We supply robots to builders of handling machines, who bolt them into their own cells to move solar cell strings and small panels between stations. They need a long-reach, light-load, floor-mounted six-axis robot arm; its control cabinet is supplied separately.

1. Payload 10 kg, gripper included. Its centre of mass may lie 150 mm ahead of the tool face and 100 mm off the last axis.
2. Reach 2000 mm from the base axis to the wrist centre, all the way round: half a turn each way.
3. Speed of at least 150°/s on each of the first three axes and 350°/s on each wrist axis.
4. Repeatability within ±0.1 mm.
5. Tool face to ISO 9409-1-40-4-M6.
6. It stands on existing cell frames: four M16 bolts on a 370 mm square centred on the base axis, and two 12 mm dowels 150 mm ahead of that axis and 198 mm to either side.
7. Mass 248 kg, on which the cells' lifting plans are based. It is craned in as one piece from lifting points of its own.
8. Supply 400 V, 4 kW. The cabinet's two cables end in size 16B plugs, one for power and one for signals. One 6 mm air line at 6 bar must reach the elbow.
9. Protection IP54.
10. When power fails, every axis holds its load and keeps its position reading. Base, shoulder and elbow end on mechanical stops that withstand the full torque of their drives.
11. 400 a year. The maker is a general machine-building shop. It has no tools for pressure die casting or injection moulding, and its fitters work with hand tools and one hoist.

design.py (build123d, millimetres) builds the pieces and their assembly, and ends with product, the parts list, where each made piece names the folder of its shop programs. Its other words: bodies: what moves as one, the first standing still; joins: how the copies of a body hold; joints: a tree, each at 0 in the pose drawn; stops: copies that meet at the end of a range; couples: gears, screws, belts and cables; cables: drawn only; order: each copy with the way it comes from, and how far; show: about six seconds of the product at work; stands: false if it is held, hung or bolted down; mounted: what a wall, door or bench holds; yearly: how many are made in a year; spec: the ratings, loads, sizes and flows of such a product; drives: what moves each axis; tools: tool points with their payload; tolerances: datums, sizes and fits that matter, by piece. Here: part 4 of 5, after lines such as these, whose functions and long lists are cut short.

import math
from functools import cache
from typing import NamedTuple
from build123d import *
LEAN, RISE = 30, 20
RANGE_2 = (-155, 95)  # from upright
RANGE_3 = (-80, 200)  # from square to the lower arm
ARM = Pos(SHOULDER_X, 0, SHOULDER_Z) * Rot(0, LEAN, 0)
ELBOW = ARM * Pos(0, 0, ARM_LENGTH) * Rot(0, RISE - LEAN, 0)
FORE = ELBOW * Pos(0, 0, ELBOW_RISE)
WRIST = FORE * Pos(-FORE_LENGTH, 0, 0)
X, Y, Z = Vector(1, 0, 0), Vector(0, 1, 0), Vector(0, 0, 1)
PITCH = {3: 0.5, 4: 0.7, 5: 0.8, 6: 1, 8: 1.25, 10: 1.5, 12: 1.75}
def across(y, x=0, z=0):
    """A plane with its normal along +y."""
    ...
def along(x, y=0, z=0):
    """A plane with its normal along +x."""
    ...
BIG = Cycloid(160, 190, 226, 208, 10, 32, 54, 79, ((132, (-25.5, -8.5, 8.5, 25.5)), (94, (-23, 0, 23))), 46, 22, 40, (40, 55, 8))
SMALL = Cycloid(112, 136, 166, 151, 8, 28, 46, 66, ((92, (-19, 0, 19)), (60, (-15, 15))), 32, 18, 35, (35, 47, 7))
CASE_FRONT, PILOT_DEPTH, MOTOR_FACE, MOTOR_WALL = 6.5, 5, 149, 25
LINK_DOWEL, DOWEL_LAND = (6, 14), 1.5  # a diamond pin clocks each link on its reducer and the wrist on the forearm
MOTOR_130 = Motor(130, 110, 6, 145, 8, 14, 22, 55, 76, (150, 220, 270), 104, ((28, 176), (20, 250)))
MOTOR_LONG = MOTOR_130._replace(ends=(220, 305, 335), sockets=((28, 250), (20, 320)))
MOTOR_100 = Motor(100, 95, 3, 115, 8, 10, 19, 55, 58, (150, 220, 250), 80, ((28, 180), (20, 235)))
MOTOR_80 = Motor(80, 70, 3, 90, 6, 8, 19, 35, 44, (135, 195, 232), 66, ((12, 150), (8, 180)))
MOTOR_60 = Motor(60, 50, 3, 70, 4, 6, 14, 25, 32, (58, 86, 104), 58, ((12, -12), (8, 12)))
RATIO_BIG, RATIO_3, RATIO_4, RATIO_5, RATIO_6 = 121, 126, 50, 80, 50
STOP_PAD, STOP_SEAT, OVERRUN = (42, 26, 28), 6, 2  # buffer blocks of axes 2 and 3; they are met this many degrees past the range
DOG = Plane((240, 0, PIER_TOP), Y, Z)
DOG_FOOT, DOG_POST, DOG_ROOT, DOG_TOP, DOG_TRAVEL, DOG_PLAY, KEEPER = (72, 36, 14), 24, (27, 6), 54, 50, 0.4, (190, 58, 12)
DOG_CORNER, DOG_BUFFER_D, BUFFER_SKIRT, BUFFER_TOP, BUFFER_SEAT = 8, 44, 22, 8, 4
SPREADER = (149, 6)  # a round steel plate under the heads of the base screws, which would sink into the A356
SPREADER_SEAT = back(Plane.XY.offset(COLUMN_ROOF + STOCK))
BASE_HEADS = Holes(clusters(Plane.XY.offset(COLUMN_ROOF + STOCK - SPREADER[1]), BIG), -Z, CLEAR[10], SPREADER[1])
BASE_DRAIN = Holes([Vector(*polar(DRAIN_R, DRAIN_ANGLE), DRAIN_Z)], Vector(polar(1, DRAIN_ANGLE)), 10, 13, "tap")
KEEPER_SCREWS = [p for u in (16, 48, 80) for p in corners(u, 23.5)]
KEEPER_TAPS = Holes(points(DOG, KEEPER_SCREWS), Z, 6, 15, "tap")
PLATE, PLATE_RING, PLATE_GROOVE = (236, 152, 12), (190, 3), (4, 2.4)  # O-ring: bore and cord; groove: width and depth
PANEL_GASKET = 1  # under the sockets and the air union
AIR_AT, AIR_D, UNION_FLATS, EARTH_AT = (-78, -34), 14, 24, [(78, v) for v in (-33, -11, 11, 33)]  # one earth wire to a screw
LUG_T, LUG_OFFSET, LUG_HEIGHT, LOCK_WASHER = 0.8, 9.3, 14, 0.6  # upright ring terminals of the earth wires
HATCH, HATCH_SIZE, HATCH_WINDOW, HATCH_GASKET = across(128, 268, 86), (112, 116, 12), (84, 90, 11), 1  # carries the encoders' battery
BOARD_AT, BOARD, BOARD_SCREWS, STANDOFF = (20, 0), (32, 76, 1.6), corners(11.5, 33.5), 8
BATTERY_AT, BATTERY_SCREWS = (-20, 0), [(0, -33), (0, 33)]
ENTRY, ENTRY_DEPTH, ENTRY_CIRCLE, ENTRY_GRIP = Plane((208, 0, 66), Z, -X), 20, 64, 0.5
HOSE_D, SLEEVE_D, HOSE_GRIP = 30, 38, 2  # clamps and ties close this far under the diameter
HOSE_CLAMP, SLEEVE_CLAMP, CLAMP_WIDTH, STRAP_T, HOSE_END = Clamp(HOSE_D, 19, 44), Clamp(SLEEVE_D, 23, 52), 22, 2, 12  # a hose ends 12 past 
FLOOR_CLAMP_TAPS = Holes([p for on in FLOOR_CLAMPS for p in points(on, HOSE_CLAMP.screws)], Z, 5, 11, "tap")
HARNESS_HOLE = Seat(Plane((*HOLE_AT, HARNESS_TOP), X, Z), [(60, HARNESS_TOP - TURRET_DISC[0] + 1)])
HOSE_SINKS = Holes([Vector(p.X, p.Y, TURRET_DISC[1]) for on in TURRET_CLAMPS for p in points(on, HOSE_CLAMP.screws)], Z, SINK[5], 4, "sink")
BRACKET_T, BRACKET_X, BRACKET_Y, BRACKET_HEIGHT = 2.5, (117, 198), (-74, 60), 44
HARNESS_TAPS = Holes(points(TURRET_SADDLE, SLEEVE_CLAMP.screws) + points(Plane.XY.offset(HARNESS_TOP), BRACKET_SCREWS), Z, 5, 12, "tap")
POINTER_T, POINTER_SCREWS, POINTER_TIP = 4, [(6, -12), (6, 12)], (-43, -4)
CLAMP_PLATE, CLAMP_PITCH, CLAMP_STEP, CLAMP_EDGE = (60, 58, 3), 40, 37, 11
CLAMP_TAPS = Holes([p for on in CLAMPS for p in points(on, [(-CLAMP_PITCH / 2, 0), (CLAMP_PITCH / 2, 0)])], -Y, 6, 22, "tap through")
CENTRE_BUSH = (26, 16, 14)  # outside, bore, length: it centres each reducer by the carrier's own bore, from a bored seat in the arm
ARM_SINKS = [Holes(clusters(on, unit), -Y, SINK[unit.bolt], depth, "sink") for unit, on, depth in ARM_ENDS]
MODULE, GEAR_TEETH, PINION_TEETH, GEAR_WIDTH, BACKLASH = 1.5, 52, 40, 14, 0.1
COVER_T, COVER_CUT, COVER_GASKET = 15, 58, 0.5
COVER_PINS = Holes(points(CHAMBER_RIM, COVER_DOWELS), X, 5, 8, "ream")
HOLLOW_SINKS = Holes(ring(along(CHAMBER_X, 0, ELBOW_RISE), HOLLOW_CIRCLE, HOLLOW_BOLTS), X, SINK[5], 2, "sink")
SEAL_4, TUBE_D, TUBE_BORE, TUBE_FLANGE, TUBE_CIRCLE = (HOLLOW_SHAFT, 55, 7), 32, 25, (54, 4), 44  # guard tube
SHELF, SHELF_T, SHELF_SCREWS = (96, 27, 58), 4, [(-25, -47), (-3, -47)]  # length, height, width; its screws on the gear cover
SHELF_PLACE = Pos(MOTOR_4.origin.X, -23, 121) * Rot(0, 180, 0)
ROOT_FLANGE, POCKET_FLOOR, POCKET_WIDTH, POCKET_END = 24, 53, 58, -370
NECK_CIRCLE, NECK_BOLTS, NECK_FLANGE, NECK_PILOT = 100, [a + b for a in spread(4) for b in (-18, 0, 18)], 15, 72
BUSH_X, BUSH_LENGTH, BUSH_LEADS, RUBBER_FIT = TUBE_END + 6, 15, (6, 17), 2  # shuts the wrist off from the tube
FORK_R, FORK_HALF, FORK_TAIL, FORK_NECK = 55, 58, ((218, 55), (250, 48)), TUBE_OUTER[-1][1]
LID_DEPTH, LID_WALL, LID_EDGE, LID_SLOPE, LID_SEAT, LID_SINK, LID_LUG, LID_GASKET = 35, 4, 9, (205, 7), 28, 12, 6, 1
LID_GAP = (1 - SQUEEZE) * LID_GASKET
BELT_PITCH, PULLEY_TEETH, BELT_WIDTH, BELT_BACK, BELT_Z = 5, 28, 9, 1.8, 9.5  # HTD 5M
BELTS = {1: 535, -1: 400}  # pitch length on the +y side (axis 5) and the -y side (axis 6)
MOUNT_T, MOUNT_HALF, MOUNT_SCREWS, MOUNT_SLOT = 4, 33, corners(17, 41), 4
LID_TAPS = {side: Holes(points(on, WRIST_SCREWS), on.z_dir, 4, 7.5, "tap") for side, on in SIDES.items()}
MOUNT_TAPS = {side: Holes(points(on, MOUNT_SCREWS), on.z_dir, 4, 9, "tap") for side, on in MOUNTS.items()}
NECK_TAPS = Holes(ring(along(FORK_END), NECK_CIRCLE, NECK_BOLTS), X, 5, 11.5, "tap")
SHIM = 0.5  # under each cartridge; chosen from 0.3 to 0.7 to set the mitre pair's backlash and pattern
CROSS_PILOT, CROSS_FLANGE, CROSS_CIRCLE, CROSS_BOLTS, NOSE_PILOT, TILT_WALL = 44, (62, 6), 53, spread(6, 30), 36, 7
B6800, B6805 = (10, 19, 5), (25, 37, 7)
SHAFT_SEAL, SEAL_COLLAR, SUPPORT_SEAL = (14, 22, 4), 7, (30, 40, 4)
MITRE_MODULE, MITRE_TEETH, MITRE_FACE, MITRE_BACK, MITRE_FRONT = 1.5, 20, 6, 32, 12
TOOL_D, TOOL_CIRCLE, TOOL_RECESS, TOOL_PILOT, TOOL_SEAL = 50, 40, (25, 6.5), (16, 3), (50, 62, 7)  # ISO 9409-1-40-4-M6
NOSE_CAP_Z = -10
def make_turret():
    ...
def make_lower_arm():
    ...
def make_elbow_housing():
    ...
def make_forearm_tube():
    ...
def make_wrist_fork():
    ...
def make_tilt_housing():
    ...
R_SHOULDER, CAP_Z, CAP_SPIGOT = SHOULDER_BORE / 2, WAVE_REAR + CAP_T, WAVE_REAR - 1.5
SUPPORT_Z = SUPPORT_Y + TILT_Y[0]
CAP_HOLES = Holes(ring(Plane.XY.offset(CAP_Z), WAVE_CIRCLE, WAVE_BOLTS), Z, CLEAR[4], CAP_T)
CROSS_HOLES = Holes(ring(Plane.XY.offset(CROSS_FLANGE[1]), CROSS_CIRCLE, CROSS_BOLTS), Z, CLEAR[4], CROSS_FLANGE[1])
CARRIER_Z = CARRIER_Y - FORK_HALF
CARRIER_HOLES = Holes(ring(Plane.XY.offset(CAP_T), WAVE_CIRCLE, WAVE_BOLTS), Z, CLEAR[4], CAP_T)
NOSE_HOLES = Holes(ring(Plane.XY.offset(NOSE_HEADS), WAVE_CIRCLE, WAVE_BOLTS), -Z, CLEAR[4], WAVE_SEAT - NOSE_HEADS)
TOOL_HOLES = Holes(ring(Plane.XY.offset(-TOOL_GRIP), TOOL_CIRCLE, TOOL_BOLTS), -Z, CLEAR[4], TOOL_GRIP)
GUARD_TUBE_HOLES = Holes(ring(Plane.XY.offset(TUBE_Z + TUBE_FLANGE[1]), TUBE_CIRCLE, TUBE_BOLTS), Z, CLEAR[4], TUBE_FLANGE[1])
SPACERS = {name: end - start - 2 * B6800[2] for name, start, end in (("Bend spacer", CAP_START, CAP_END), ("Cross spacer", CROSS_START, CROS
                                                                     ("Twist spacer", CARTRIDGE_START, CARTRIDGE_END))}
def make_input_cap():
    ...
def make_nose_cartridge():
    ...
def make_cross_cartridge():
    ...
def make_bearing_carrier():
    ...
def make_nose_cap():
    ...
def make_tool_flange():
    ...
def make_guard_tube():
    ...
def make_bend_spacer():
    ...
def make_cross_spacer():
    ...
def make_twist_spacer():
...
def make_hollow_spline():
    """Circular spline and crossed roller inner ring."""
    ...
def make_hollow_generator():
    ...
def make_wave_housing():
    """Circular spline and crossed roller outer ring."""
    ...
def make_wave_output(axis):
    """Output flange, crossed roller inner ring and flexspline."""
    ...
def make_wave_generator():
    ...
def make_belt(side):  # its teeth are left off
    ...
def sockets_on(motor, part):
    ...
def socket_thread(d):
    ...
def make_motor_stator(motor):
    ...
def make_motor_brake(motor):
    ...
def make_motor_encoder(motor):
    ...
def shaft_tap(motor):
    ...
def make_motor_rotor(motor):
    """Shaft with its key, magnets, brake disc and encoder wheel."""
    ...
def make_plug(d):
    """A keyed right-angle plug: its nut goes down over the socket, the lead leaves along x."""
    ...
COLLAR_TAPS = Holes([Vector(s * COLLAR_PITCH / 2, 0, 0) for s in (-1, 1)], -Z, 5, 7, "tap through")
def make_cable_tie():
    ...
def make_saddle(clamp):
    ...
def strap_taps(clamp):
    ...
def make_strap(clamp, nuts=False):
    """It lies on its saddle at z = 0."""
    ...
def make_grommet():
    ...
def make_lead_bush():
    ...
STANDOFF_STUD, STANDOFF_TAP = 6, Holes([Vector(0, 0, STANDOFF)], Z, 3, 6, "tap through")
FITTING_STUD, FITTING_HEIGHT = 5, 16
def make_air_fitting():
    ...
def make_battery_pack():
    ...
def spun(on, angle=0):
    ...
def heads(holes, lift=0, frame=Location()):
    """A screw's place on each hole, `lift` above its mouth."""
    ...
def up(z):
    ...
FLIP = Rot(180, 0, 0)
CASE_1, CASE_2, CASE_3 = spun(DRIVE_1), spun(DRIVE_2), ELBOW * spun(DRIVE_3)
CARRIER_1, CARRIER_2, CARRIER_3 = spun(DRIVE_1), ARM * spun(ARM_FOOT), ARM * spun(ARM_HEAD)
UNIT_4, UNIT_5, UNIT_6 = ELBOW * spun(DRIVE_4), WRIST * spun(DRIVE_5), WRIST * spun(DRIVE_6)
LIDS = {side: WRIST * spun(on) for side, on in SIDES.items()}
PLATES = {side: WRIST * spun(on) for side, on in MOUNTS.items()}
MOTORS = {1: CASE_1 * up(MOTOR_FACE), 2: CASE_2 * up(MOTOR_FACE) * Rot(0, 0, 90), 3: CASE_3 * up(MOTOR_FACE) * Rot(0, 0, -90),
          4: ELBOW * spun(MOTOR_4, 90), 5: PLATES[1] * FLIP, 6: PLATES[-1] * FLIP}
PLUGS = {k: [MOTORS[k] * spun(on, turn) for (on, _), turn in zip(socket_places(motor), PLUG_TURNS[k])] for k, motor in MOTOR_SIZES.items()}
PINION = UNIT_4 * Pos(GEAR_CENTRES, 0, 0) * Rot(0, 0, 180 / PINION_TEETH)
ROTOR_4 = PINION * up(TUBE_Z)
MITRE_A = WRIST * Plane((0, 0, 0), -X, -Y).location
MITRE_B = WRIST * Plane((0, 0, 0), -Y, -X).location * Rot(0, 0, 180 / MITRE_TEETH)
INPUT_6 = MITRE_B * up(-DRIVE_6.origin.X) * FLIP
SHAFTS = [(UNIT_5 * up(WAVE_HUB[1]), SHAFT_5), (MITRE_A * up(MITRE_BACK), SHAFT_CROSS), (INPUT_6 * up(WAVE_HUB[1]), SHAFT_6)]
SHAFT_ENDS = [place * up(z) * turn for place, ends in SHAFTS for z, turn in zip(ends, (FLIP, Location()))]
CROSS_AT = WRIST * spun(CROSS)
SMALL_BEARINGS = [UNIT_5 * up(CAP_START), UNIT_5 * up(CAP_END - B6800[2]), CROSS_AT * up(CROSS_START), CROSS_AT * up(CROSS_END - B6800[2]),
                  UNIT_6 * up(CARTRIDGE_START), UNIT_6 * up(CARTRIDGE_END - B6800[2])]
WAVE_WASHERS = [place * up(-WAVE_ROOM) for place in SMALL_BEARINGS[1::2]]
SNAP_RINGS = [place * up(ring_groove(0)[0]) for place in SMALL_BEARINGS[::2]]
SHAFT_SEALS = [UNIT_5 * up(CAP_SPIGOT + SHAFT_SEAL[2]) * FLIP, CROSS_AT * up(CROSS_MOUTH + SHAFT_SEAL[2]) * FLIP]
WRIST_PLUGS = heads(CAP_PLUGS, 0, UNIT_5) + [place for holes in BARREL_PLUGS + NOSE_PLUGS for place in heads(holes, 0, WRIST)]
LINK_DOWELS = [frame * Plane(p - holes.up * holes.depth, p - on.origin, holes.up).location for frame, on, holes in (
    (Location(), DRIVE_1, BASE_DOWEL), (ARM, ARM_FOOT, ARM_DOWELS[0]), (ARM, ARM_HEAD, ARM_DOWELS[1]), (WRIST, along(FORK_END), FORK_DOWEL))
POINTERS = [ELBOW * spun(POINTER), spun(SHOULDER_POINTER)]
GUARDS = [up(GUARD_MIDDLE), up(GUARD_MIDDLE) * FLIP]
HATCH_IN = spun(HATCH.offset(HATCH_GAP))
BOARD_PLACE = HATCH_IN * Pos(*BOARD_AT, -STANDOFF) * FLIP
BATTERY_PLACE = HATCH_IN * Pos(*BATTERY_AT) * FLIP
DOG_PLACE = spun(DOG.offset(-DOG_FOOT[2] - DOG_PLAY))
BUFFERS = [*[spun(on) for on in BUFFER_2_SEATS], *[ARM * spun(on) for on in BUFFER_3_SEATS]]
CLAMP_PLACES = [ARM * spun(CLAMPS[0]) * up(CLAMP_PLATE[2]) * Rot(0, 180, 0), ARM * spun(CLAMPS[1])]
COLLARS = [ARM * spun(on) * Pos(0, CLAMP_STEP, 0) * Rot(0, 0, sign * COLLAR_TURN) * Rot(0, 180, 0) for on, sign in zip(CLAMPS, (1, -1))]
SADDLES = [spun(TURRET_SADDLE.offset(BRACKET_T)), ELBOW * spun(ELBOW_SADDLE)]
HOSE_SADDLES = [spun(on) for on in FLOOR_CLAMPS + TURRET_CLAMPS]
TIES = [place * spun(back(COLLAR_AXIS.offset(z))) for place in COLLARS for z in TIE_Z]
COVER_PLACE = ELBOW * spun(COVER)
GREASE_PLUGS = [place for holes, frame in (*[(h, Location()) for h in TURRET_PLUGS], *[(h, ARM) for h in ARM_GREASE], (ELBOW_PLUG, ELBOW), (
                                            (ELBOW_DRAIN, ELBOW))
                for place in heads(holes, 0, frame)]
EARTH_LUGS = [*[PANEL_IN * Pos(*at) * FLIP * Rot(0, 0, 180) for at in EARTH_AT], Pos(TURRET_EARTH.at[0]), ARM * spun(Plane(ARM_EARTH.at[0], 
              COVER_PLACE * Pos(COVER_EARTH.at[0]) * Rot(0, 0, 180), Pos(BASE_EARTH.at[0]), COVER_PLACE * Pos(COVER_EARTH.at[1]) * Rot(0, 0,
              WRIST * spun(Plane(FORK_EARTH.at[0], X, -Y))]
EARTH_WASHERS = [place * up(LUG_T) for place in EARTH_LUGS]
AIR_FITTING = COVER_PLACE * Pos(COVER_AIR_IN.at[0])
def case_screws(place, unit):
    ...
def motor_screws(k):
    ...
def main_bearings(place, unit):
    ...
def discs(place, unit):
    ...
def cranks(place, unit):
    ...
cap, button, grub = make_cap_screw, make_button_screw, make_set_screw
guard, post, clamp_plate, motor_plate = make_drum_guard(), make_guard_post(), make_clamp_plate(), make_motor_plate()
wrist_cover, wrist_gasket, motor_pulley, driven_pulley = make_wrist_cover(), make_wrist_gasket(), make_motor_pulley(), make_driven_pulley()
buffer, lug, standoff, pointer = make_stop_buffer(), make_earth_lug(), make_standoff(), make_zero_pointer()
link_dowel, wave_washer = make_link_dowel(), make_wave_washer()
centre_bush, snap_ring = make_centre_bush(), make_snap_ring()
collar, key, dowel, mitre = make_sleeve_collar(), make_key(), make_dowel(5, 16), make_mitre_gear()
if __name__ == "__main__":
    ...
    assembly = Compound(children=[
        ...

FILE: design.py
        *[place * up(LOCK_WASHER) * button(5, 8) for place in EARTH_WASHERS],  # Earth screw
        HATCH_IN * up(-HATCH_GASKET) * make_hatch_gasket(),  # Hatch gasket-1
        HATCH_IN * make_battery_hatch(),  # Battery hatch-1
        *[place * cap(5, 20) for place in heads(HATCH_HOLES, 0, HATCH_IN)],  # Hatch screw
        *[place * standoff for place in heads(STANDOFF_TAPS, 0, HATCH_IN)],  # Standoff
        BOARD_PLACE * make_battery_board(),  # Battery board-1
        *[BOARD_PLACE * Pos(*p, BOARD[2]) * cap(3, 6) for p in BOARD_SCREWS],  # Board screw
        BATTERY_PLACE * make_battery_pack(),  # Battery pack-1
        *[BATTERY_PLACE * Pos(*p, 3) * button(4, 8) for p in BATTERY_SCREWS],  # Battery screw
        spun(ENTRY) * make_cable_entry(),  # Cable entry-1
        spun(ENTRY) * make_entry_core(),  # Entry core-1
        *[place * make_saddle(HOSE_CLAMP) for place in HOSE_SADDLES],  # Hose saddle
        *[place * up(HOSE_CLAMP.rise) * make_strap(HOSE_CLAMP) for place in HOSE_SADDLES[:2]],  # Hose strap
        *[place * up(HOSE_CLAMP.rise) * make_strap(HOSE_CLAMP, True) for place in HOSE_SADDLES[2:]],  # Hose strap with nuts
        *[place * cap(5, 30) for place in heads(FLOOR_CLAMP_TAPS, HOSE_CLAMP.rise + STRAP_T)],  # Floor clamp screw
        *[place * cap(5, 40) for place in heads(HOSE_SINKS, -HOSE_SINKS.depth)],  # Hose screw
        DOG_PLACE * make_stop_dog(),  # Stop dog-1
        spun(DOG) * make_dog_keeper(),  # Dog keeper-1
        *[place * button(6, 25) for place in heads(KEEPER_TAPS, KEEPER[2])],  # Keeper screw
        DOG_PLACE * up(DOG_TOP) * make_dog_buffer(),  # Dog buffer-1
        *[place * buffer for place in BUFFERS],  # Stop buffer
        *[place * button(6, 16) for place in (DOG_PLACE * up(DOG_TOP + BUFFER_SEAT), *[at * up(STOP_SEAT) for at in BUFFERS])],  # Buffer screw, thread lock
        *[place * link_dowel for place in LINK_DOWELS],  # Link dowel
        heads(BASE_DRAIN)[0] * grub(10, 10),  # Drain plug-1
        # Axes 1 and 2
        Location() * make_turret(),  # Turret-1
        *[place * make_cycloid_case(BIG) for place in (CASE_1, CASE_2)],  # Main reducer case
        *[place * make_main_bearing(BIG) for at in (CASE_1, CASE_2) for place in main_bearings(at, BIG)],  # Main reducer bearing
        *[place * make_cycloid_carrier(BIG) for place in (CARRIER_1, CARRIER_2)],  # Main reducer carrier
        *[place * make_cycloid_disc(BIG) for at in (CARRIER_1, CARRIER_2) for place in discs(at, BIG)],  # Main reducer disc
        *[place * make_crank(BIG) for at in (CARRIER_1, CARRIER_2) for place in cranks(at, BIG)],  # Main reducer crank
        *[MOTORS[k] * up(-MOTOR_FACE) * make_input_gear(BIG, MOTOR_130) for k in (1, 2)],  # Main input gear
        *[place * up(levels(BIG)[3] - 1) * FLIP * cap(6, 35) for place in (CASE_1, CASE_2)],  # Main input screw, thread lock
        *[place * up(MOTOR_FACE - MOTOR_WALL + 5 + BIG.seal[2]) * FLIP * make_lip_seal(BIG.seal) for place in (CASE_1, CASE_2)],  # Main input seal
        *[place * up(BIG.seat + 9) * make_o_ring(*case_o_ring(BIG)) for place in (CASE_1, CASE_2)],  # Main case O-ring
        *[place * up(0.65) * make_o_ring(*FACE_RING) for place in (CARRIER_1, CARRIER_2, CARRIER_3)],  # Output O-ring
        *[place * cap(10, 40) for at in (CASE_1, CASE_2) for place in case_screws(at, BIG)],  # Main case screw
        up(SPREADER_SEAT.origin.Z - SPREADER[1]) * make_spreader_plate(),  # Spreader plate-1
        *[place * cap(10, 45) for place in heads(BASE_HEADS)],  # Base screw
        MOTORS[1] * make_motor_stator(MOTOR_130),  # Swing motor stator-1
        MOTORS[1] * make_motor_rotor(MOTOR_130),  # Swing motor rotor-1
        MOTORS[1] * make_motor_brake(MOTOR_130),  # Swing motor brake-1
        MOTORS[1] * make_motor_encoder(MOTOR_130),  # Swing motor encoder-1
        MOTORS[2] * make_motor_stator(MOTOR_LONG),  # Shoulder motor stator-1
        MOTORS[2] * make_motor_rotor(MOTOR_LONG),  # Shoulder motor rotor-1
        MOTORS[2] * make_motor_brake(MOTOR_LONG),  # Shoulder motor brake-1
        MOTORS[2] * make_motor_encoder(MOTOR_LONG),  # Shoulder motor encoder-1
        *[place * cap(8, 25) for k in (1, 2) for place in motor_screws(k)],  # Main motor screw
        *[PLUGS[k][0] * make_plug(28) for k in (1, 2, 3)],  # Power plug
        *[PLUGS[k][1] * make_plug(20) for k in (1, 2, 3)],  # Encoder plug
        *[PLUGS[k][0] * make_plug(12) for k in (4, 5, 6)],  # Small plug
        *[PLUGS[k][1] * make_plug(8) for k in (4, 5, 6)],  # Small encoder plug
        *[place * grub(8, 8) for place in GREASE_PLUGS],  # Grease plug
        BRACKET * make_harness_bracket(),  # Harness bracket-1
        *[place * cap(5, 12) for place in heads(HARNESS_TAPS, BRACKET_T)[2:]],  # Bracket screw, thread lock
        spun(HARNESS_HOLE.on.offset(BRACKET_T)) * make_grommet(),  # Harness grommet-1
        *[place * make_saddle(SLEEVE_CLAMP) for place in SADDLES],  # Sleeve saddle
        *[place * up(SLEEVE_CLAMP.rise) * make_strap(SLEEVE_CLAMP) for place in SADDLES],  # Sleeve strap
        *[place * Pos(*p, SLEEVE_CLAMP.rise + STRAP_T) * cap(5, 35) for place in SADDLES for p in SLEEVE_CLAMP.screws],  # Saddle screw
        # Lower arm
        ARM * make_lower_arm(),  # Lower arm-1
        *[place * up(-CENTRE_BUSH[2] / 2) * centre_bush for place in (CARRIER_2, CARRIER_3)],  # Centre bush
        *[place * cap(10, 30) for place in heads(ARM_SINKS[0], -ARM_SINKS[0].depth, ARM)],  # Shoulder screw
        *[place * cap(8, 40) for place in heads(ARM_SINKS[1], -ARM_SINKS[1].depth, ARM)],  # Elbow screw
        *[place * clamp_plate for place in CLAMP_PLACES],  # Clamp plate
        *[place * button(6, 12) for place in heads(CLAMP_TAPS, CLAMP_PLATE[2], ARM)],  # Clamp screw, thread lock
        *[place * collar for place in COLLARS],  # Sleeve collar
        *[place * make_cable_tie() for place in TIES],  # Cable tie
        *[place * button(5, 8) for frame in COLLARS for place in heads(COLLAR_TAPS, CLAMP_PLATE[2], frame)],  # Collar screw
        # Axis 3
        ELBOW * make_elbow_housing(),  # Elbow housing-1
        CASE_3 * make_cycloid_case(SMALL),  # Elbow reducer case-1
        *[place * make_main_bearing(SMALL) for place in main_bearings(CASE_3, SMALL)],  # Elbow reducer bearing
        CARRIER_3 * make_cycloid_carrier(SMALL),  # Elbow reducer carrier-1
        *[place * make_cycloid_disc(SMALL) for place in discs(CARRIER_3, SMALL)],  # Elbow reducer disc
        *[place * make_crank(SMALL) for place in cranks(CARRIER_3, SMALL)],  # Elbow reducer crank
        MOTORS[3] * up(-MOTOR_FACE) * make_input_gear(SMALL, MOTOR_100),  # Elbow input gear-1
        CASE_3 * up(levels(SMALL)[3] - 1) * FLIP * cap(6, 50),  # Elbow input screw, thread lock-1
        CASE_3 * up(MOTOR_FACE - MOTOR_WALL + 5 + SMALL.seal[2]) * FLIP * make_lip_seal(SMALL.seal),  # Elbow input seal-1
        CASE_3 * up(SMALL.seat + 9) * make_o_ring(*case_o_ring(SMALL)),  # Elbow case O-ring-1
        *[place * cap(8, 30) for place in case_screws(CASE_3, SMALL)],  # Elbow case screw
        MOTORS[3] * make_motor_stator(MOTOR_100),  # Elbow motor stator-1
        MOTORS[3] * make_motor_rotor(MOTOR_100),  # Elbow motor rotor-1
        MOTORS[3] * make_motor_brake(MOTOR_100),  # Elbow motor brake-1
        MOTORS[3] * make_motor_encoder(MOTOR_100),  # Elbow motor encoder-1
        *[place * cap(8, 25) for place in motor_screws(3)],  # Elbow motor screw
        # Axis 4
        UNIT_4 * make_hollow_spline(),  # Roll circular spline-1
        UNIT_4 * make_hollow_output(),  # Roll flexspline-1
        UNIT_4 * make_hollow_generator(),  # Roll wave generator-1
        UNIT_4 * up(35) * make_o_ring(*HOLLOW_O_RING),  # Roll O-ring-1
        *[place * cap(5, 20) for place in heads(HOLLOW_SINKS, -HOLLOW_SINKS.depth, ELBOW)],  # Roll reducer screw
        UNIT_4 * make_gear_4(),  # Roll gear-1
        PINION * make_pinion_4(),  # Roll pinion-1
        heads(PINION_SET_SCREW, 0, PINION)[0] * grub(5, 6),  # Pinion set screw, thread lock-1
        COVER_PLACE * up(-COVER_GASKET) * make_cover_gasket(),  # Cover gasket-1
        COVER_PLACE * make_gear_cover(),  # Gear cover-1
        ELBOW * SHELF_PLACE * make_elbow_bracket(),  # Elbow bracket-1
        *[place * button(5, 12) for place in heads(COVER_SHELF_TAPS, SHELF_T, COVER_PLACE)],  # Elbow bracket screw
        AIR_FITTING * make_air_fitting(),  # Air fitting-1
        heads(COVER_AIR_OUT, 0, COVER_PLACE)[0] * grub(5, 5),  # Air plug-1
        MOTORS[4] * up(MOTOR_RING[1] / 2 - MOTOR_GROOVE[1]) * make_o_ring(*MOTOR_RING),  # Motor O-ring-1
        *[place * dowel for place in heads(COVER_PINS, -COVER_PINS.depth, ELBOW)],  # Cover dowel
        *[place * cap(5, 20) for place in heads(COVER_SINKS, -COVER_SINK, COVER_PLACE)],  # Gear cover screw
        COVER_PLACE * up(SEAL_4[2]) * FLIP * make_lip_seal(SEAL_4),  # Roll seal-1
        UNIT_4 * make_guard_tube(),  # Guard tube-1
        *[place * button(4, 10) for place in heads(GUARD_TUBE_HOLES, 0, UNIT_4)],  # Guard tube screw
        MOTORS[4] * make_motor_stator(MOTOR_80),  # Roll motor stator-1
        ROTOR_4 * make_motor_rotor(MOTOR_80),  # Roll motor rotor-1
        MOTORS[4] * make_motor_brake(MOTOR_80),  # Roll motor brake-1
        MOTORS[4] * make_motor_encoder(MOTOR_80),  # Roll motor encoder-1
        *[place * cap(6, 16) for place in motor_screws(4)],  # Roll motor screw
        *[place * pointer for place in POINTERS],  # Zero pointer
        *[place * Pos(*p, POINTER_T) * cap(4, 12) for place in POINTERS for p in POINTER_SCREWS],  # Pointer screw
        # Forearm and fork
        FORE * make_forearm_tube(),  # Forearm tube-1
        *[place * cap(6, 35) for place in heads(ROOT_TAPS, ROOT_FLANGE, UNIT_4)],  # Root screw
        FORE * spun(along(BUSH_X)) * make_lead_bush(),  # Lead bush-1
        WRIST * make_wrist_fork(),  # Wrist fork-1
        *[place * cap(5, 25) for place in heads(NECK_TAPS, NECK_FLANGE, WRIST)],  # Neck screw
        *[place * up(LID_GAP - LID_GASKET) * wrist_gasket for place in LIDS.values()],  # Wrist gasket
        *[place * up(LID_GAP) * wrist_cover for place in LIDS.values()],  # Wrist cover
        *[place * cap(4, 35) for holes in LID_TAPS.values() for place in heads(holes, LID_GAP + LID_SEAT, WRIST)],  # Wrist cover screw
        *[place * motor_plate for place in PLATES.values()],  # Motor plate
        *[place * cap(4, 12) for holes in MOUNT_TAPS.values() for place in heads(holes, MOUNT_T, WRIST)],  # Motor plate screw
        *[MOTORS[k] * make_motor_stator(MOTOR_60) for k in (5, 6)],  # Wrist motor stator
        *[MOTORS[k] * make_motor_rotor(MOTOR_60) for k in (5, 6)],  # Wrist motor rotor
        *[MOTORS[k] * make_motor_brake(MOTOR_60) for k in (5, 6)],  # Wrist motor brake
        *[MOTORS[k] * make_motor_encoder(MOTOR_60) for k in (5, 6)],  # Wrist motor encoder
        *[place * cap(4, 10) for k in (5, 6) for place in motor_screws(k)],  # Wrist motor screw
        *[place * motor_pulley for place in PLATES.values()],  # Motor pulley
        *[heads(PULLEY_SET_SCREW, 0, place)[0] * up(-1) * grub(4, 6) for place in PLATES.values()],  # Pulley set screw, thread lock
        *[place * driven_pulley for place in (LIDS[1], MITRE_A * up(FORK_HALF))],  # Driven pulley
        LIDS[1] * up(BELT_Z) * make_belt(1),  # Bend belt-1
        LIDS[-1] * up(BELT_Z) * make_belt(-1),  # Twist belt-1
        # Axis 5
        UNIT_5 * make_wave_housing(),  # Bend circular spline-1
        UNIT_5 * make_wave_output(5),  # Bend flexspline-1
        UNIT_5 * make_wave_generator(),  # Bend wave generator-1
        *[place * up(16) * make_o_ring(*WAVE_O_RING) for place in (UNIT_5, UNIT_6)],  # Wrist O-ring
        UNIT_5 * make_input_cap(),  # Input cap-1
        *[place * cap(4, 20) for place in heads(CAP_HOLES, 0, UNIT_5)],  # Input cap screw
        SHAFTS[0][0] * make_shaft_5(),  # Bend shaft-1
        SMALL_BEARINGS[0] * up(B6800[2]) * make_bend_spacer(),  # Bend spacer-1
        WRIST * make_tilt_housing(),  # Tilt housing-1
        *[place * cap(5, 16) for place in heads(WAVE_TAPS[5], TILT_WALL, UNIT_5)],  # Tilt screw
        LIDS[-1] * make_bearing_carrier(),  # Bearing carrier-1
        LIDS[-1] * up(CARRIER_Z + SUPPORT_SEAL[2]) * FLIP * make_lip_seal(SUPPORT_SEAL),  # Support seal-1
        *[place * cap(4, 10) for place in heads(CARRIER_HOLES, 0, LIDS[-1])],  # Carrier screw
        CROSS_AT * up(SUPPORT_Z) * make_bearing(B6805, False),  # Support bearing inner-1
        CROSS_AT * up(SUPPORT_Z) * make_bearing(B6805, True),  # Support bearing outer-1
        # Axis 6
        CROSS_AT * make_cross_cartridge(),  # Cross cartridge-1

        CROSS_AT * up(-SHIM) * make_cross_shim(),  # Cross shim-1
        *[place * button(4, 16) for place in heads(CROSS_HOLES, 0, CROSS_AT)],  # Cartridge screw
        SHAFTS[1][0] * make_cross_shaft(),  # Cross shaft-1
        SMALL_BEARINGS[2] * up(B6800[2]) * make_cross_spacer(),  # Cross spacer-1
        *[place * mitre for place in (MITRE_A, MITRE_B)],  # Mitre gear
        SHAFTS[2][0] * make_shaft_6(),  # Twist shaft-1
        SMALL_BEARINGS[4] * up(B6800[2]) * make_twist_spacer(),  # Twist spacer-1
        *[place * make_bearing(B6800, False) for place in SMALL_BEARINGS],  # Shaft bearing inner
        *[place * make_bearing(B6800, True) for place in SMALL_BEARINGS],  # Shaft bearing outer
        *[place * wave_washer for place in WAVE_WASHERS],  # Wave washer
        *[place * snap_ring for place in SNAP_RINGS],  # Snap ring
        *[place * make_lip_seal(SHAFT_SEAL) for place in SHAFT_SEALS],  # Shaft seal
        *[place * grub(5, 5) for place in WRIST_PLUGS],  # Wrist grease plug
        *[place * spun(on) * key for place, ends in SHAFTS for on in key_seats(ends)],  # Key
        *[place * make_ring(4.3, 12, 1) for place in SHAFT_ENDS],  # End washer
        *[place * up(1) * button(4, 8) for place in SHAFT_ENDS],  # End screw, thread lock
        UNIT_6 * make_nose_cartridge(),  # Nose cartridge-1
        UNIT_6 * up(CAP_Z) * make_nose_shim(),  # Nose shim-1
        UNIT_6 * make_wave_housing(),  # Twist circular spline-1
        UNIT_6 * make_wave_output(6),  # Twist flexspline-1
        INPUT_6 * make_wave_generator(),  # Twist wave generator-1
        UNIT_6 * make_nose_cap(),  # Nose cap-1
        *[place * cap(4, 35) for place in heads(NOSE_HOLES, 0, UNIT_6)],  # Nose screw
        UNIT_6 * up(NOSE_CAP_Z) * make_lip_seal(TOOL_SEAL),  # Flange seal-1
        UNIT_6 * make_tool_flange(),  # Tool flange-1
        *[place * cap(4, 20) for place in heads(TOOL_HOLES, 0, UNIT_6)],  # Flange screw
    ])


# ================================================================ pieces
YELLOW, BLACK, ZINC = "#f2b705 paint", "black paint", "zinc steel"
IRON, ALLOY, BAR, SHEET, STAINLESS, SHAFT_STEEL = "ductile iron", "aluminium A356", "aluminium 6061-T6", "steel DC01", "stainless steel 304", "steel C45"
PLATE_STEEL, ALLOY_STEEL = "mild steel S235", "alloy steel 42CrMo4"  # the 42CrMo4 is bought quenched and tempered; the A356 castings come from the foundry as T6
MADE = {
    "Base": (ALLOY, YELLOW), "Turret": (IRON, YELLOW), "Lower arm": (IRON, YELLOW), "Elbow housing": (ALLOY, YELLOW), "Forearm tube": (ALLOY, YELLOW),
    "Wrist fork": (ALLOY, YELLOW), "Wrist cover": (ALLOY, YELLOW), "Tilt housing": (ALLOY, YELLOW),
    "Gear cover": (BAR, YELLOW), "Nose cap": (BAR, YELLOW), "Nose cartridge": (BAR, YELLOW), "Input cap": (BAR, "aluminium"), "Bearing carrier": (BAR, "aluminium"),
    "Motor pulley": (BAR, "aluminium"), "Driven pulley": (BAR, "aluminium"), "Guard tube": ("acetal (POM)", "black plastic"),
    "Cross cartridge": (SHAFT_STEEL, "blackened steel"), "Bend shaft": (SHAFT_STEEL, "steel"), "Cross shaft": (SHAFT_STEEL, "steel"),
    "Twist shaft": (SHAFT_STEEL, "steel"), "Stop dog": (ALLOY_STEEL, "blackened steel"), "Tool flange": (ALLOY_STEEL, "blackened steel"),
    "Cross shim": (STAINLESS, "steel"), "Nose shim": (STAINLESS, "steel"),
    "Drum guard": (SHEET, YELLOW), "Connector plate": (BAR, YELLOW), "Dog keeper": ("structural steel S355", YELLOW), "Guard post": (PLATE_STEEL, ZINC),
    "Motor plate": (PLATE_STEEL, ZINC), "Harness bracket": (SHEET, BLACK), "Clamp plate": (SHEET, BLACK), "Zero pointer": (PLATE_STEEL, BLACK),
    "Rating plate": ("aluminium 5052-H32", "aluminium"), "Cover gasket": ("rubber NBR", "black rubber"), "Wrist gasket": ("rubber NBR", "black rubber"),
    "Battery board": ("FR4", "green plastic"), **{name: (SHAFT_STEEL, "steel") for name in SPACERS},
    "Battery hatch": (BAR, YELLOW), "Hatch gasket": ("rubber NBR", "black rubber"), "Elbow bracket": (PLATE_STEEL, BLACK), "Cable entry": ("rubber EPDM", "black rubber"),
    "Entry core": ("rubber EPDM", "black rubber"), "Spreader plate": ("structural steel S355", ZINC),
}
CAP_SCREWS = {
    "Post screw": "M5x12", "Plate screw": "M5x20", "Socket screw": "M4x12", "Board screw": "M3x6", "Main input screw, thread lock": "M6x35",
    "Main case screw": "M10x40", "Base screw": "M10x45", "Main motor screw": "M8x25", "Bracket screw, thread lock": "M5x12", "Saddle screw": "M5x35",
    "Shoulder screw": "M10x30", "Elbow screw": "M8x40", "Elbow input screw, thread lock": "M6x50", "Elbow case screw": "M8x30", "Elbow motor screw": "M8x25",
    "Roll reducer screw": "M5x20", "Gear cover screw": "M5x20", "Roll motor screw": "M6x16", "Pointer screw": "M4x12", "Root screw": "M6x35",
    "Neck screw": "M5x25", "Wrist cover screw": "M4x35", "Motor plate screw": "M4x12", "Wrist motor screw": "M4x10", "Input cap screw": "M4x20",
    "Tilt screw": "M5x16", "Carrier screw": "M4x10", "Nose screw": "M4x35", "Flange screw": "M4x20", "Hatch screw": "M5x20", "Hose screw": "M5x40",
    "Floor clamp screw": "M5x30",
}
BUTTON_SCREWS = {"Guard screw": "M4x6", "Earth screw": "M5x8", "Battery screw": "M4x8", "Keeper screw": "M6x25", "Buffer screw, thread lock": "M6x16",
                 "Clamp screw, thread lock": "M6x12", "Collar screw": "M5x8", "Guard tube screw": "M4x10", "End screw, thread lock": "M4x8",
                 "Cartridge screw": "M4x16", "Elbow bracket screw": "M5x12"}
SET_SCREWS = {"Grease plug": "M8x8", "Drain plug": "M10x10", "Air plug": "M5x5", "Wrist grease plug": "M5x5",
              "Pinion set screw, thread lock": "M5x6", "Pulley set screw, thread lock": "M4x6"}
PAINTED_OVER = ("Shoulder screw", "Elbow screw", "Main case screw", "Elbow case screw", "Root screw", "Neck screw", "Guard screw", "Plate screw", "Keeper screw", "Grease plug")
O_RINGS = {"Main case O-ring": case_o_ring(BIG), "Elbow case O-ring": case_o_ring(SMALL), "Output O-ring": FACE_RING, "Roll O-ring": HOLLOW_O_RING,
           "Wrist O-ring": WAVE_O_RING, "Motor O-ring": MOTOR_RING}
LIP_SEALS = {"Main input seal": BIG.seal, "Elbow input seal": SMALL.seal, "Roll seal": SEAL_4, "Flange seal": TOOL_SEAL, "Shaft seal": SHAFT_SEAL,
             "Support seal": SUPPORT_SEAL}


def xyz(v):
    return [round(c, 3) for c in v]


def thread(male, d, pitch, start, end):
    return {"male": male, "d": d, "pitch": pitch, "from": xyz(start), "to": xyz(end)}


def taps(holes):
    return [thread(False, holes.d, PITCH[holes.d], p, p - holes.up * holes.depth) for p in holes.at]


def unit(name, grams, finish="steel", threads=(), material="steel"):
    return {"bought": name, "material": material, "finish": finish, "grams": grams, **({"threads": threads} if threads else {})}


def motor_pieces(prefix, motor, name, grams):
    sockets = lambda part: [thread(True, d, 1, on.origin, on.origin - on.z_dir * (socket_thread(d) + 1.5)) for on, d in sockets_on(motor, part)]
    return {f"{prefix} motor stator": unit(name, round(0.55 * grams), BLACK),
            f"{prefix} motor rotor": unit(name, round(0.25 * grams), threads=taps(shaft_tap(motor)) if motor.reach > 50 else ()),
            f"{prefix} motor brake": unit(name, round(0.17 * grams), BLACK, sockets("brake")),
            f"{prefix} motor encoder": unit(name, round(0.03 * grams), BLACK, sockets("encoder"), "aluminium")}


def cycloid_pieces(prefix, size, name, grams):
    case, bearing, carrier, lobed_disc, crank, input_gear = grams
    return {f"{prefix} reducer case": unit(name, case, YELLOW), f"{prefix} reducer bearing": unit(name, bearing),
            f"{prefix} reducer carrier": unit(name, carrier, threads=taps(output_taps(size))),
            f"{prefix} reducer disc": unit(name, lobed_disc), f"{prefix} reducer crank": unit(name, crank), f"{prefix} input gear": unit(name, input_gear)}


def plug_piece(name, d, grams):
    return unit(name, grams, "nickel", [thread(False, d, 1, (0, 0, -socket_thread(d)), (0, 0, 0))], "zinc")


SERVO = "AC servo motor 400 V {}, {} rpm at most, with shaft seal, 24 V brake {} N m and 23-bit multi-turn absolute encoder"
ROLL_UNIT = f"hollow shaft strain wave reducer size 32, ratio {RATIO_4}, with crossed roller bearing"
BEND_UNIT, TWIST_UNIT = [f"strain wave reducer size 20, ratio {ratio}, with crossed roller bearing" for ratio in (RATIO_5, RATIO_6)]
PIECES = {
    **{name: {"folder": name.lower().replace(" ", "_"), "material": material, "finish": finish} for name, (material, finish) in MADE.items()},
    **{name: {"bought": f"{standard} {size}", "material": "steel", "finish": YELLOW if name in PAINTED_OVER else finish}
       for standard, table, finish in (("ISO4762", CAP_SCREWS, "blackened steel"), ("ISO7380", BUTTON_SCREWS, ZINC), ("ISO4026", SET_SCREWS, "blackened steel"))
       for name, size in table.items()},
    **{name: {"bought": f"ORING {inner:g}x{cord:g}", "material": "rubber NBR"} for name, (inner, cord) in O_RINGS.items()},
    **{name: {"bought": "radial lip seal {}x{}x{} FKM".format(*size), "material": "rubber FKM", "finish": "black rubber"} for name, size in LIP_SEALS.items()},
    **motor_pieces("Swing", MOTOR_130, SERVO.format("2 kW 9.6 N m", 4000, 12), 13000),
    **motor_pieces("Shoulder", MOTOR_LONG, SERVO.format("3 kW 14.3 N m", 4000, 20), 17000),
    **motor_pieces("Elbow", MOTOR_100, SERVO.format("1.5 kW 4.8 N m", 5000, 8), 8000),
    **motor_pieces("Roll", MOTOR_80, SERVO.format("750 W 2.4 N m", 6000, 3.2), 3600),
    **motor_pieces("Wrist", MOTOR_60, SERVO.format("200 W 0.64 N m", 6000, 1.3), 1300),
    **cycloid_pieces("Main", BIG, f"two-stage cycloidal reducer 1225 N m, ratio {RATIO_BIG}, with main bearings", (5500, 450, 5600, 1600, 400, 400)),
    **cycloid_pieces("Elbow", SMALL, f"two-stage cycloidal reducer 410 N m, ratio {RATIO_3}, with main bearings", (2300, 300, 2200, 550, 180, 300)),
    "Roll circular spline": unit(ROLL_UNIT, 1800, threads=taps(HOLLOW_TAPS)),
    "Roll flexspline": unit(ROLL_UNIT, 1500, YELLOW, taps(ROOT_TAPS)),
    "Roll wave generator": unit(ROLL_UNIT, 1100),
    **{f"{prefix} {part}": unit(name, grams, threads=taps(WAVE_TAPS[axis]) if part == "flexspline" else ())
       for prefix, name, axis in (("Bend", BEND_UNIT, 5), ("Twist", TWIST_UNIT, 6))
       for part, grams in (("circular spline", 480), ("flexspline", 190), ("wave generator", 110))},
    **{name: unit(f"case-hardened spur gear with ground teeth, ISO 1328 grade 6, module {MODULE}, {teeth} teeth", grams, threads=threads)
       for name, teeth, grams, threads in (("Roll gear", GEAR_TEETH, 345, ()), ("Roll pinion", PINION_TEETH, 380, taps(PINION_SET_SCREW)))},
    "Mitre gear": unit(f"hardened mitre gear, module {MITRE_MODULE}, {MITRE_TEETH} teeth", 45),
    "Bend belt": {"bought": f"toothed belt HTD {BELTS[1]}-5M-{BELT_WIDTH}", "material": "rubber", "finish": "black rubber"},
    "Twist belt": {"bought": f"toothed belt HTD {BELTS[-1]}-5M-{BELT_WIDTH}", "material": "rubber", "finish": "black rubber"},
    **{f"{name} bearing {part}": {"bought": f"BEARING {size}"} for name, size in (("Shaft", 6800), ("Support", 6805)) for part in ("inner", "outer")},
    "Key": unit("parallel key DIN 6885 A 3x3x6", 0.4),
    "End washer": unit("large washer ISO 7093 M4", 0.8, ZINC),
    "Cover dowel": unit("ground stepped dowel pin 5 x 16, press end s6, slip end e8", 2.4),
    "Link dowel": unit("ground diamond locating pin {} x {}, press end s6, slip end e8".format(*LINK_DOWEL), 3),
    "Wave washer": {**unit("wave spring washer for a 19 mm bearing, 1.8 free, 25 N at 1.0", 0.2, material="spring steel"), "flexible": True},
    "Snap ring": {**unit("lugless snap ring SB 19 for a 19 mm bore, a clip that springs into its groove", 0.7, material="spring steel"), "flexible": True},
    "Centre bush": unit("ground centring bush {} x {} x {}, press end s6, slip end g6".format(*CENTRE_BUSH), 36),
    "Standoff": unit(f"hexagon standoff M3 x {STANDOFF}, male and female", 1.6, "nickel",
                     [thread(True, 3, PITCH[3], (0, 0, 0), (0, 0, -STANDOFF_STUD)), *taps(STANDOFF_TAP)], "brass"),
    "Dog buffer": unit(f"polyurethane buffer cap {DOG_BUFFER_D} x {BUFFER_SKIRT + BUFFER_TOP} for a {DOG_POST} post, 95 Shore A, with steel washer", 45,
                       "#f2b705 plastic", material="polyurethane"),
    "Stop buffer": unit("polyurethane buffer block {} x {} x {}, 95 Shore A, with steel washer".format(*STOP_PAD), 36, "black plastic", material="polyurethane"),
    "Plate O-ring": unit("NBR O-ring {} x {}, laid in an oblong groove".format(*PLATE_RING), 5, "black rubber", material="rubber NBR"),
    "Harness grommet": unit(f"slit rubber grommet for a {HARNESS_HOLE.steps[0][0]} hole", 22, "black rubber", material="rubber EPDM"),
    "Lead bush": unit("slit rubber sealing bush, 5 ways", 65, "black rubber", material="rubber EPDM"),
    "Earth lug": unit("upright ring terminal M5 for 4 mm2, tinned", 1.6, "nickel", material="copper"),
    "Earth washer": unit("serrated lock washer DIN 6798 A 5.3", 0.3, ZINC),
    "Air fitting": unit("push-in fitting M5 for 6 mm tube, with sealing ring", 5, "nickel", [thread(True, 5, PITCH[5], (0, 0, 0), (0, 0, -FITTING_STUD))], "brass"),
    "Power plug": plug_piece("keyed right-angle motor power plug M28, 6 poles, 30 A 630 V", 28, 90),
    "Encoder plug": plug_piece("keyed right-angle encoder plug M20, 10 poles", 20, 45),
    "Small plug": plug_piece("keyed right-angle motor power plug M12, M-coded, 6 poles, 8 A 630 V", 12, 15),
    "Small encoder plug": plug_piece("keyed right-angle encoder plug M8, 6 poles, shielded, 30 V", 8, 7),
    "Power socket": unit("keyed heavy-duty socket size 16B, modular, 690 V: 6 poles 40 A, 20 poles 16 A, 8 poles 10 A", 260, "grey paint", material="aluminium"),
    "Encoder socket": unit("keyed heavy-duty socket size 16B, 72 poles, 10 A 250 V", 260, "grey paint", material="aluminium"),
    "Air union": unit("bulkhead push-in union for 6 mm tube", 30, "nickel", [thread(True, AIR_D, 1, (0, 0, 0), (0, 0, -18))], "brass"),
    "Socket gasket": unit("flange gasket for a size 16B bulkhead housing", 2, "black rubber", material="rubber NBR"),
    "Union gasket": unit(f"flat sealing ring {AIR_D} x {UNION_FLATS} x {PANEL_GASKET}", 0.2, "black rubber", material="rubber NBR"),
    "Union nut": unit("lock nut M14x1", 6, "nickel", [thread(False, AIR_D, 1, (0, 0, 0), (0, 0, 4))], "brass"),
    "Battery pack": unit("encoder battery pack, 2 primary cells ER14505 3.6 V 4.8 Ah in a holder with lead", 55, "black plastic", material="ABS"),
    "Cable tie": unit("cable tie 4.8 x 200", 1, "white plastic", material="PA6"),
    "Sleeve collar": unit(f"open slanted conduit collar for a {SLEEVE_D} mm sleeve and two ties, with brass thread inserts", 24, "black plastic", taps(COLLAR_TAPS), "PA6"),
    "Sleeve saddle": unit(f"saddle of a two-piece conduit clamp for {SLEEVE_D} mm", 26, "black plastic", material="PA6-GF30"),
    "Sleeve strap": unit(f"strap of a two-piece conduit clamp for {SLEEVE_D} mm", 28, ZINC),
    "Hose saddle": unit(f"saddle of a two-piece conduit clamp for {HOSE_D} mm", 20, "black plastic", material="PA6-GF30"),
    "Hose strap": unit(f"strap of a two-piece conduit clamp for {HOSE_D} mm", 24, ZINC),
    "Hose strap with nuts": unit(f"strap of a two-piece conduit clamp for {HOSE_D} mm, with two M5 weld nuts", 26, ZINC, taps(strap_taps(HOSE_CLAMP))),
}


# ================================================================ bodies and joints
def each(name, first, last=None):
    """Copies 1 to `first`, or `first` to `last`."""
    return [f"{name}-{k}" for k in (range(1, first + 1) if last is None else range(first, last + 1))]


def one(*names):
    return [f"{name}-1" for name in names]


def motor_case(prefix, k=1):
    return [f"{prefix} motor {part}-{k}" for part in ("stator", "brake", "encoder")]


def reducer_case(prefix, k=1):
    return [f"{prefix} reducer case-{k}", *each(f"{prefix} reducer bearing", 2 * k - 1, 2 * k)]


def reducer_core(prefix, k=1):
    return [f"{prefix} reducer carrier-{k}", *each(f"{prefix} reducer disc", 2 * k - 1, 2 * k), *each(f"{prefix} reducer crank", 3 * k - 2, 3 * k)]


def earth(k):
    return [f"Earth {part}-{k}" for part in ("lug", "washer", "screw")]


def shaft_set(k):
    return [copy for name in ("Shaft bearing inner", "Key", "End washer", "End screw, thread lock") for copy in each(name, 2 * k - 1, 2 * k)]


BODIES = {  # cranks and discs ride on their carriers here; in the reducers they also turn and orbit
    "base": ["Base-1"],
    "dog": one("Stop dog", "Dog buffer", "Buffer screw, thread lock"),
    "turret": [*one("Turret", "Harness bracket", "Harness grommet", "Sleeve saddle"), *reducer_case("Main"), *reducer_case("Main", 2), *motor_case("Swing"),
               *motor_case("Shoulder"), *each("Main input seal", 2), *each("Main case O-ring", 2), *each("Main case screw", 32), *each("Main motor screw", 8),
               *each("Power plug", 2), *each("Encoder plug", 2), *each("Grease plug", 2), *each("Bracket screw, thread lock", 2), *each("Saddle screw", 2),
               *each("Stop buffer", 2), *each("Buffer screw, thread lock", 2, 3), *earth(5), "Sleeve strap-1", *each("Hose screw", 4),
               *each("Hose saddle", 3, 4), *each("Hose strap with nuts", 2), "Zero pointer-2", *each("Pointer screw", 3, 4)],
    "rotor 1": one("Swing motor rotor", "Main input gear", "Main input screw, thread lock"),
    "rotor 2": ["Shoulder motor rotor-1", "Main input gear-2", "Main input screw, thread lock-2"],
    "lower arm": ["Lower arm-1", *reducer_core("Main", 2), *reducer_core("Elbow"), *each("Output O-ring", 2, 3), *each("Shoulder screw", 21),
                  *each("Elbow screw", 15), *each("Grease plug", 3, 4), *each("Clamp plate", 2), *each("Clamp screw, thread lock", 4), *each("Sleeve collar", 2),
                  *each("Collar screw", 4), *each("Stop buffer", 3, 4), *each("Buffer screw, thread lock", 4, 5), *each("Link dowel", 2, 3), *earth(6),
                  *each("Cable tie", 4), *each("Centre bush", 2)],
    "elbow": [*one("Elbow housing", "Elbow input seal", "Elbow case O-ring", "Roll circular spline", "Roll O-ring", "Gear cover", "Cover gasket", "Motor O-ring",
                   "Roll seal", "Guard tube", "Zero pointer", "Air fitting", "Air plug"), *reducer_case("Elbow"), *motor_case("Elbow"), *motor_case("Roll"),
              *each("Elbow case screw", 16), *each("Elbow motor screw", 4), *each("Roll reducer screw", 12), *each("Cover dowel", 2), *each("Gear cover screw", 7),
              *each("Guard tube screw", 3), *each("Roll motor screw", 4), *each("Pointer screw", 2), "Power plug-3", "Encoder plug-3", "Small plug-1",
              "Small encoder plug-1", *each("Grease plug", 5, 7), "Sleeve saddle-2", *each("Saddle screw", 3, 4), *earth(7), "Elbow bracket-1",
              *each("Elbow bracket screw", 2), "Sleeve strap-2", *earth(9)],
    "rotor 3": one("Elbow motor rotor", "Elbow input gear", "Elbow input screw, thread lock"),
    "rotor 4": one("Roll motor rotor", "Roll pinion", "Pinion set screw, thread lock"),
    "input 4": one("Roll wave generator", "Roll gear"),
    "forearm": [*one("Forearm tube", "Lead bush", "Roll flexspline", "Wrist fork", "Bend belt", "Twist belt", "Bend circular spline", "Wrist O-ring", "Input cap",
                     "Bearing carrier", "Support bearing outer"), *motor_case("Wrist"), *motor_case("Wrist", 2),
                *each("Root screw", 8), *each("Neck screw", 12), *each("Wrist gasket", 2), *each("Wrist cover", 2), *each("Wrist cover screw", 14),
                *each("Motor plate", 2), *each("Motor plate screw", 8), *each("Wrist motor screw", 8),
                *each("Input cap screw", 8), *each("Carrier screw", 8), *each("Shaft bearing outer", 2), *each("Small plug", 2, 3),
                *each("Small encoder plug", 2, 3), *one("Shaft seal", "Support seal", "Wave washer", "Snap ring"), *each("Wrist grease plug", 2), "Link dowel-4",
                *earth(10)],
    "rotor 5": one("Wrist motor rotor", "Motor pulley", "Pulley set screw, thread lock"),
    "rotor 6": ["Wrist motor rotor-2", "Motor pulley-2", "Pulley set screw, thread lock-2"],
    "input 5": [*one("Bend shaft", "Bend spacer", "Bend wave generator", "Driven pulley"), *shaft_set(1)],
    "wrist": [*one("Tilt housing", "Bend flexspline", "Support bearing inner", "Cross cartridge", "Nose cartridge", "Twist circular spline", "Nose cap",
                   "Flange seal", "Cross shim", "Nose shim"), "Wrist O-ring-2", "Shaft seal-2", *each("Wave washer", 2, 3), *each("Wrist grease plug", 3, 6),
              *each("Tilt screw", 8), *each("Cartridge screw", 6), *each("Nose screw", 8), *each("Shaft bearing outer", 3, 6), *each("Snap ring", 2, 3)],
    "cross shaft": ["Cross shaft-1", "Cross spacer-1", "Driven pulley-2", "Mitre gear-1", *shaft_set(2)],
    "input 6": ["Twist shaft-1", "Twist spacer-1", "Twist wave generator-1", "Mitre gear-2", *shaft_set(3)],
    "flange": [*one("Tool flange", "Twist flexspline"), *each("Flange screw", 6)],
}


def way(place, direction=Z):
    return xyz((place * Pos(direction)).position - place.position)


def hinge(name, on, moves, place, span=None):
    return {"name": name, "type": "hinge", "on": on, "moves": moves, "at": xyz(place.position), "axis": way(place), **({"range": span} if span else {})}


JOINTS = [
    hinge("axis 1", "base", "turret", CASE_1, [-180, 180]),
    hinge("axis 2", "turret", "lower arm", CASE_2, [a - LEAN for a in RANGE_2]),
    hinge("axis 3", "lower arm", "elbow", CASE_3, [a + LEAN - RISE for a in RANGE_3]),
    hinge("axis 4", "elbow", "forearm", UNIT_4, [-190, 190]),  # axes 4 to 6 end at the controller's limits
    hinge("axis 5", "forearm", "wrist", WRIST * spun(across(0)), [-125, 125]),
    hinge("axis 6", "wrist", "flange", UNIT_6, [-360, 360]),
    {"name": "dog", "type": "slide", "on": "base", "moves": "dog", "at": xyz(DOG_PLACE.position), "axis": [0, 1, 0], "range": [-DOG_TRAVEL, DOG_TRAVEL],
     "holds_by": "load"},  # it lies where it was left; the turret's tab shoves it to either end, 2 degrees past a half turn
    *[hinge(name, on, name, place) for name, on, place in (
        ("rotor 1", "turret", CASE_1), ("rotor 2", "turret", CASE_2), ("rotor 3", "elbow", CASE_3), ("rotor 4", "elbow", PINION), ("input 4", "elbow", UNIT_4),
        ("rotor 5", "forearm", PLATES[1]), ("input 5", "forearm", UNIT_5), ("rotor 6", "forearm", PLATES[-1]), ("cross shaft", "wrist", MITRE_A),
        ("input 6", "wrist", UNIT_6))],
]
COUPLES = [  # tilting axis 5 also rolls the mitre pair, and the controller takes that out of axis 6; the ratios here leave it out
    *[{"follows": follows, "drive": drive, "ratio": ratio, "between": pair, "unit": True} for follows, drive, ratio, pair in (
        ("rotor 1", "axis 1", -RATIO_BIG, ["Main input gear-1", "Main reducer crank-1"]),
        ("rotor 2", "axis 2", RATIO_BIG, ["Main input gear-2", "Main reducer crank-4"]),
        ("rotor 3", "axis 3", -RATIO_3, one("Elbow input gear", "Elbow reducer crank")),
        ("input 4", "axis 4", -RATIO_4, one("Roll wave generator", "Roll flexspline")),
        ("input 5", "axis 5", -RATIO_5, one("Bend wave generator", "Bend flexspline")),
        ("input 6", "axis 6", -RATIO_6, one("Twist wave generator", "Twist flexspline")))],
    {"follows": "rotor 4", "drive": "input 4", "ratio": -GEAR_TEETH / PINION_TEETH, "between": one("Roll pinion", "Roll gear")},
    {"follows": "cross shaft", "drive": "input 6", "ratio": 1, "between": each("Mitre gear", 2)},
    {"follows": "rotor 5", "drive": "input 5", "between": one("Motor pulley", "Driven pulley"), "belt": "Bend belt-1"},
    {"follows": "rotor 6", "drive": "cross shaft", "between": ["Motor pulley-2", "Driven pulley-2"], "belt": "Twist belt-1"},
]
DRIVES = [{"joint": f"axis {k}", "by": [f"{motor} motor stator-{copy}", f"{motor} motor rotor-{copy}"], "rated": rated, "peak": peak, "speed": speed,
           "brake": True, **({"with": "axis 5"} if k == 6 else {})}
          for k, (motor, copy, rated, peak, speed) in enumerate((("Swing", 1, 920, 2400, 180), ("Shoulder", 1, 1225, 3000, 175), ("Elbow", 1, 410, 1020, 200),
                                                                 ("Roll", 1, 76, 210, 400), ("Wrist", 1, 34, 74, 400), ("Wrist", 2, 22, 56, 600)), 1)]
SHAFT_SETS = [one(f"{name} shaft", f"{name} spacer", housing) for name, housing in (("Bend", "Input cap"), ("Cross", "Cross cartridge"), ("Twist", "Nose cartridge"))]
# The wrist's cap, cartridges and carrier are screwed down on a film of flange sealant, which is left off
JOINS = [["Rating plate-1", "Base-1", "glue"], *[[a, b, "press"] for a, b in (
    *[(copy, "Turret-1") for copy in each("Main input seal", 2)], *[(copy, "Elbow housing-1") for copy in each("Cover dowel", 2)],
    *[(copy, "Lower arm-1") for copy in each("Centre bush", 2)], one("Entry core", "Cable entry"),
    one("Cable entry", "Base"), one("Harness grommet", "Turret"), one("Lead bush", "Forearm tube"), one("Elbow input seal", "Elbow housing"),
    one("Roll seal", "Gear cover"), one("Flange seal", "Nose cap"), one("Roll gear", "Roll wave generator"),
    one("Support bearing inner", "Cross cartridge"), one("Support seal", "Bearing carrier"),
    *zip(each("Link dowel", 4), one("Base", "Lower arm", "Lower arm", "Wrist fork")), *zip(each("Shaft seal", 2), one("Input cap", "Cross cartridge")),
    *[(f"Shaft bearing outer-{k}", housing) for k, (_, _, housing) in zip((1, 3, 5), SHAFT_SETS)])],
         *[[f"Cable tie-{k}", f"Sleeve collar-{(k + 1) // 2}", "tie"] for k in (1, 2, 3, 4)]]


# ================================================================ order of assembly
def put(copies, place=Location(), direction=Z, travel=60):
    return {"put": [copies] if isinstance(copies, str) else copies, "from": way(place, direction), "travel": travel}


def each_put(copies, places, direction=Z, travel=60):
    return [put(copy, place, direction, travel) for copy, place in zip(copies, places)]


def group(name, first, *steps):
    return {"group": name, "steps": [{"put": [first] if isinstance(first, str) else first}, *steps]}


def servo(prefix, k=1):
    return [*motor_case(prefix, k), f"{prefix} motor rotor-{k}"]


def cycloid_steps(prefix, k, place, face_ring):
    """The reducer goes into its housing with both O-rings on."""
    name = f"{prefix} reducer {k}"
    return [group(name, reducer_case(prefix, k) + reducer_core(prefix, k), put(f"{prefix} case O-ring-{k}", place, Z, 30),
                  put(f"Output O-ring-{face_ring}", place, -Z, 20)),
            put("@" + name, place, -Z, 100), put(each(f"{prefix} case screw", 16 * k - 15, 16 * k), place, -Z, 90)]


def motor_steps(motor, prefix, k, place, screws):
    name = f"{motor} drive"
    return [group(name, servo(motor), put(f"{prefix} input gear-{k}", place, -Z, 70), put(f"{prefix} input screw, thread lock-{k}", place, -Z, 70)),
            put("@" + name, place, Z, 120), put(screws, place, Z, 360)]


def bearing_pair(k):
    return [f"Shaft bearing {part}-{k}" for part in ("inner", "outer")]


def hub_steps(k, hub, key_way):
    """A key, a hub, then the washer and screw on shaft end k."""
    end = SHAFT_ENDS[k - 1]
    return [put(f"Key-{k}", key_way, X, 20), put(hub, end, Z, 30), put(f"End washer-{k}", end, Z, 30), put(f"End screw, thread lock-{k}", end, Z, 30)]


def cartridge(name, k, hubs):
    """A housing with its two bearings, its shaft and what sits on the shaft's ends."""
    place, (shaft, spacer, housing) = SHAFTS[k - 1][0], SHAFT_SETS[k - 1]
    seal = [put(f"Shaft seal-{k}", place, -Z, 20)] * (k < 3)
    return group(name, housing, put(f"Wave washer-{k}", place, Z, 20), put(bearing_pair(2 * k - 1), place, -Z, 20), put(f"Snap ring-{k}", place, -Z, 20), *seal,
                 put(spacer, place, Z, 50), put(bearing_pair(2 * k), place, Z, 20),
                 put(shaft, place, -Z, 90), *[step for end, hub in zip((2 * k - 1, 2 * k), hubs) if hub for step in hub_steps(end, hub, place)])


def buffer_steps(*copies):
    return [put(copy, BUFFERS[k - 1], Z, 40) for k in copies for copy in (f"Stop buffer-{k}", f"Buffer screw, thread lock-{k + 1}")]


def earth_steps(*terminals):
    return [put(copy, EARTH_LUGS[k - 1], Z, 30) for k in terminals for copy in earth(k)]


def wrist_motor_steps(k, side):
    name, place = f"wrist drive {k}", PLATES[side]
    return [group(name, servo("Wrist", k), put(f"Motor plate-{k}", place, Z, 40), put(each("Wrist motor screw", 4 * k - 3, 4 * k), place, -Z, 120),
                  put(f"Motor pulley-{k}", place, Z, 40),
                  put(f"Pulley set screw, thread lock-{k}", place, Y, 30), put([f"Small plug-{k + 1}", f"Small encoder plug-{k + 1}"], place, -Z, 20)),
            put("@" + name, place, Z, 160), put(each("Motor plate screw", 4 * k - 3, 4 * k), place, Z, 40)]


GUARD_SCREW_PLACES = [place for frame in GUARDS for holes in GUARD_HOLES for place in heads(holes, 0, frame)]
# The harness is made and tested on a bench, with all its plugs on. Its motor ends go in at the box's window and are drawn on one by one, the largest
# plug first, through entry frame, turret, lower arm and guard tube. The sleeve wraps round and all that grips is split or slit; they are shut afterwards.
ORDER = [  # grease goes in last
    {"put": ["Base-1"]},
    put("Drain plug-1", direction=BASE_DRAIN.up), put("Link dowel-1"),
    put("Cable entry-1", direction=-X, travel=40), *earth_steps(8), put(each("Hose saddle", 2), travel=260),
    put("Entry core-1", direction=-X, travel=40), put(each("Hose strap", 2), travel=260), put(each("Floor clamp screw", 4), travel=260),
    put("Stop dog-1"), put("Dog keeper-1"), put(each("Keeper screw", len(KEEPER_SCREWS))), put("Dog buffer-1"), put("Buffer screw, thread lock-1"),
    put(each("Guard post", 3), travel=260), put(each("Post screw", 6), travel=260),
    group("turret", "Turret-1", put("Main input seal-1", travel=300), put("Main input seal-2", CASE_2), put("Grease plug-1", travel=300),
          put("Grease plug-2", CASE_2), *cycloid_steps("Main", 1, CASE_1, 1), *cycloid_steps("Main", 2, CASE_2, 2),
          *buffer_steps(1, 2), put("Zero pointer-2"), put(each("Pointer screw", 3, 4))),
    put("@turret", travel=100), put("Spreader plate-1", direction=-Z, travel=230), put(each("Base screw", 21), direction=-Z, travel=230),
    *[{"put": [copy], "path": [[0, 0, -80], [-70, side * 45, 0], [0, side * 160, 0]]}
      for k, side in ((1, 1), (2, -1)) for copy in (f"Hose saddle-{k + 2}", f"Hose strap with nuts-{k}")], put(each("Hose screw", 4)),
    *motor_steps("Swing", "Main", 1, CASE_1, each("Main motor screw", 4)),
    *motor_steps("Shoulder", "Main", 2, CASE_2, each("Main motor screw", 5, 8)),
    put("Harness bracket-1"), put(each("Bracket screw, thread lock", 2)), put("Harness grommet-1"), put("Sleeve saddle-1"), put("Sleeve strap-1"),
    put(each("Saddle screw", 2)), *earth_steps(5),
    group("lower arm", "Lower arm-1", *buffer_steps(3, 4), put(each("Link dowel", 2, 3) + each("Centre bush", 2), ARM, Y),
          put(each("Grease plug", 3, 4), ARM, -Y, 110)),
    put("@lower arm", ARM, -Y, 150), put(each("Shoulder screw", 21), ARM, -Y, 130), *earth_steps(6),
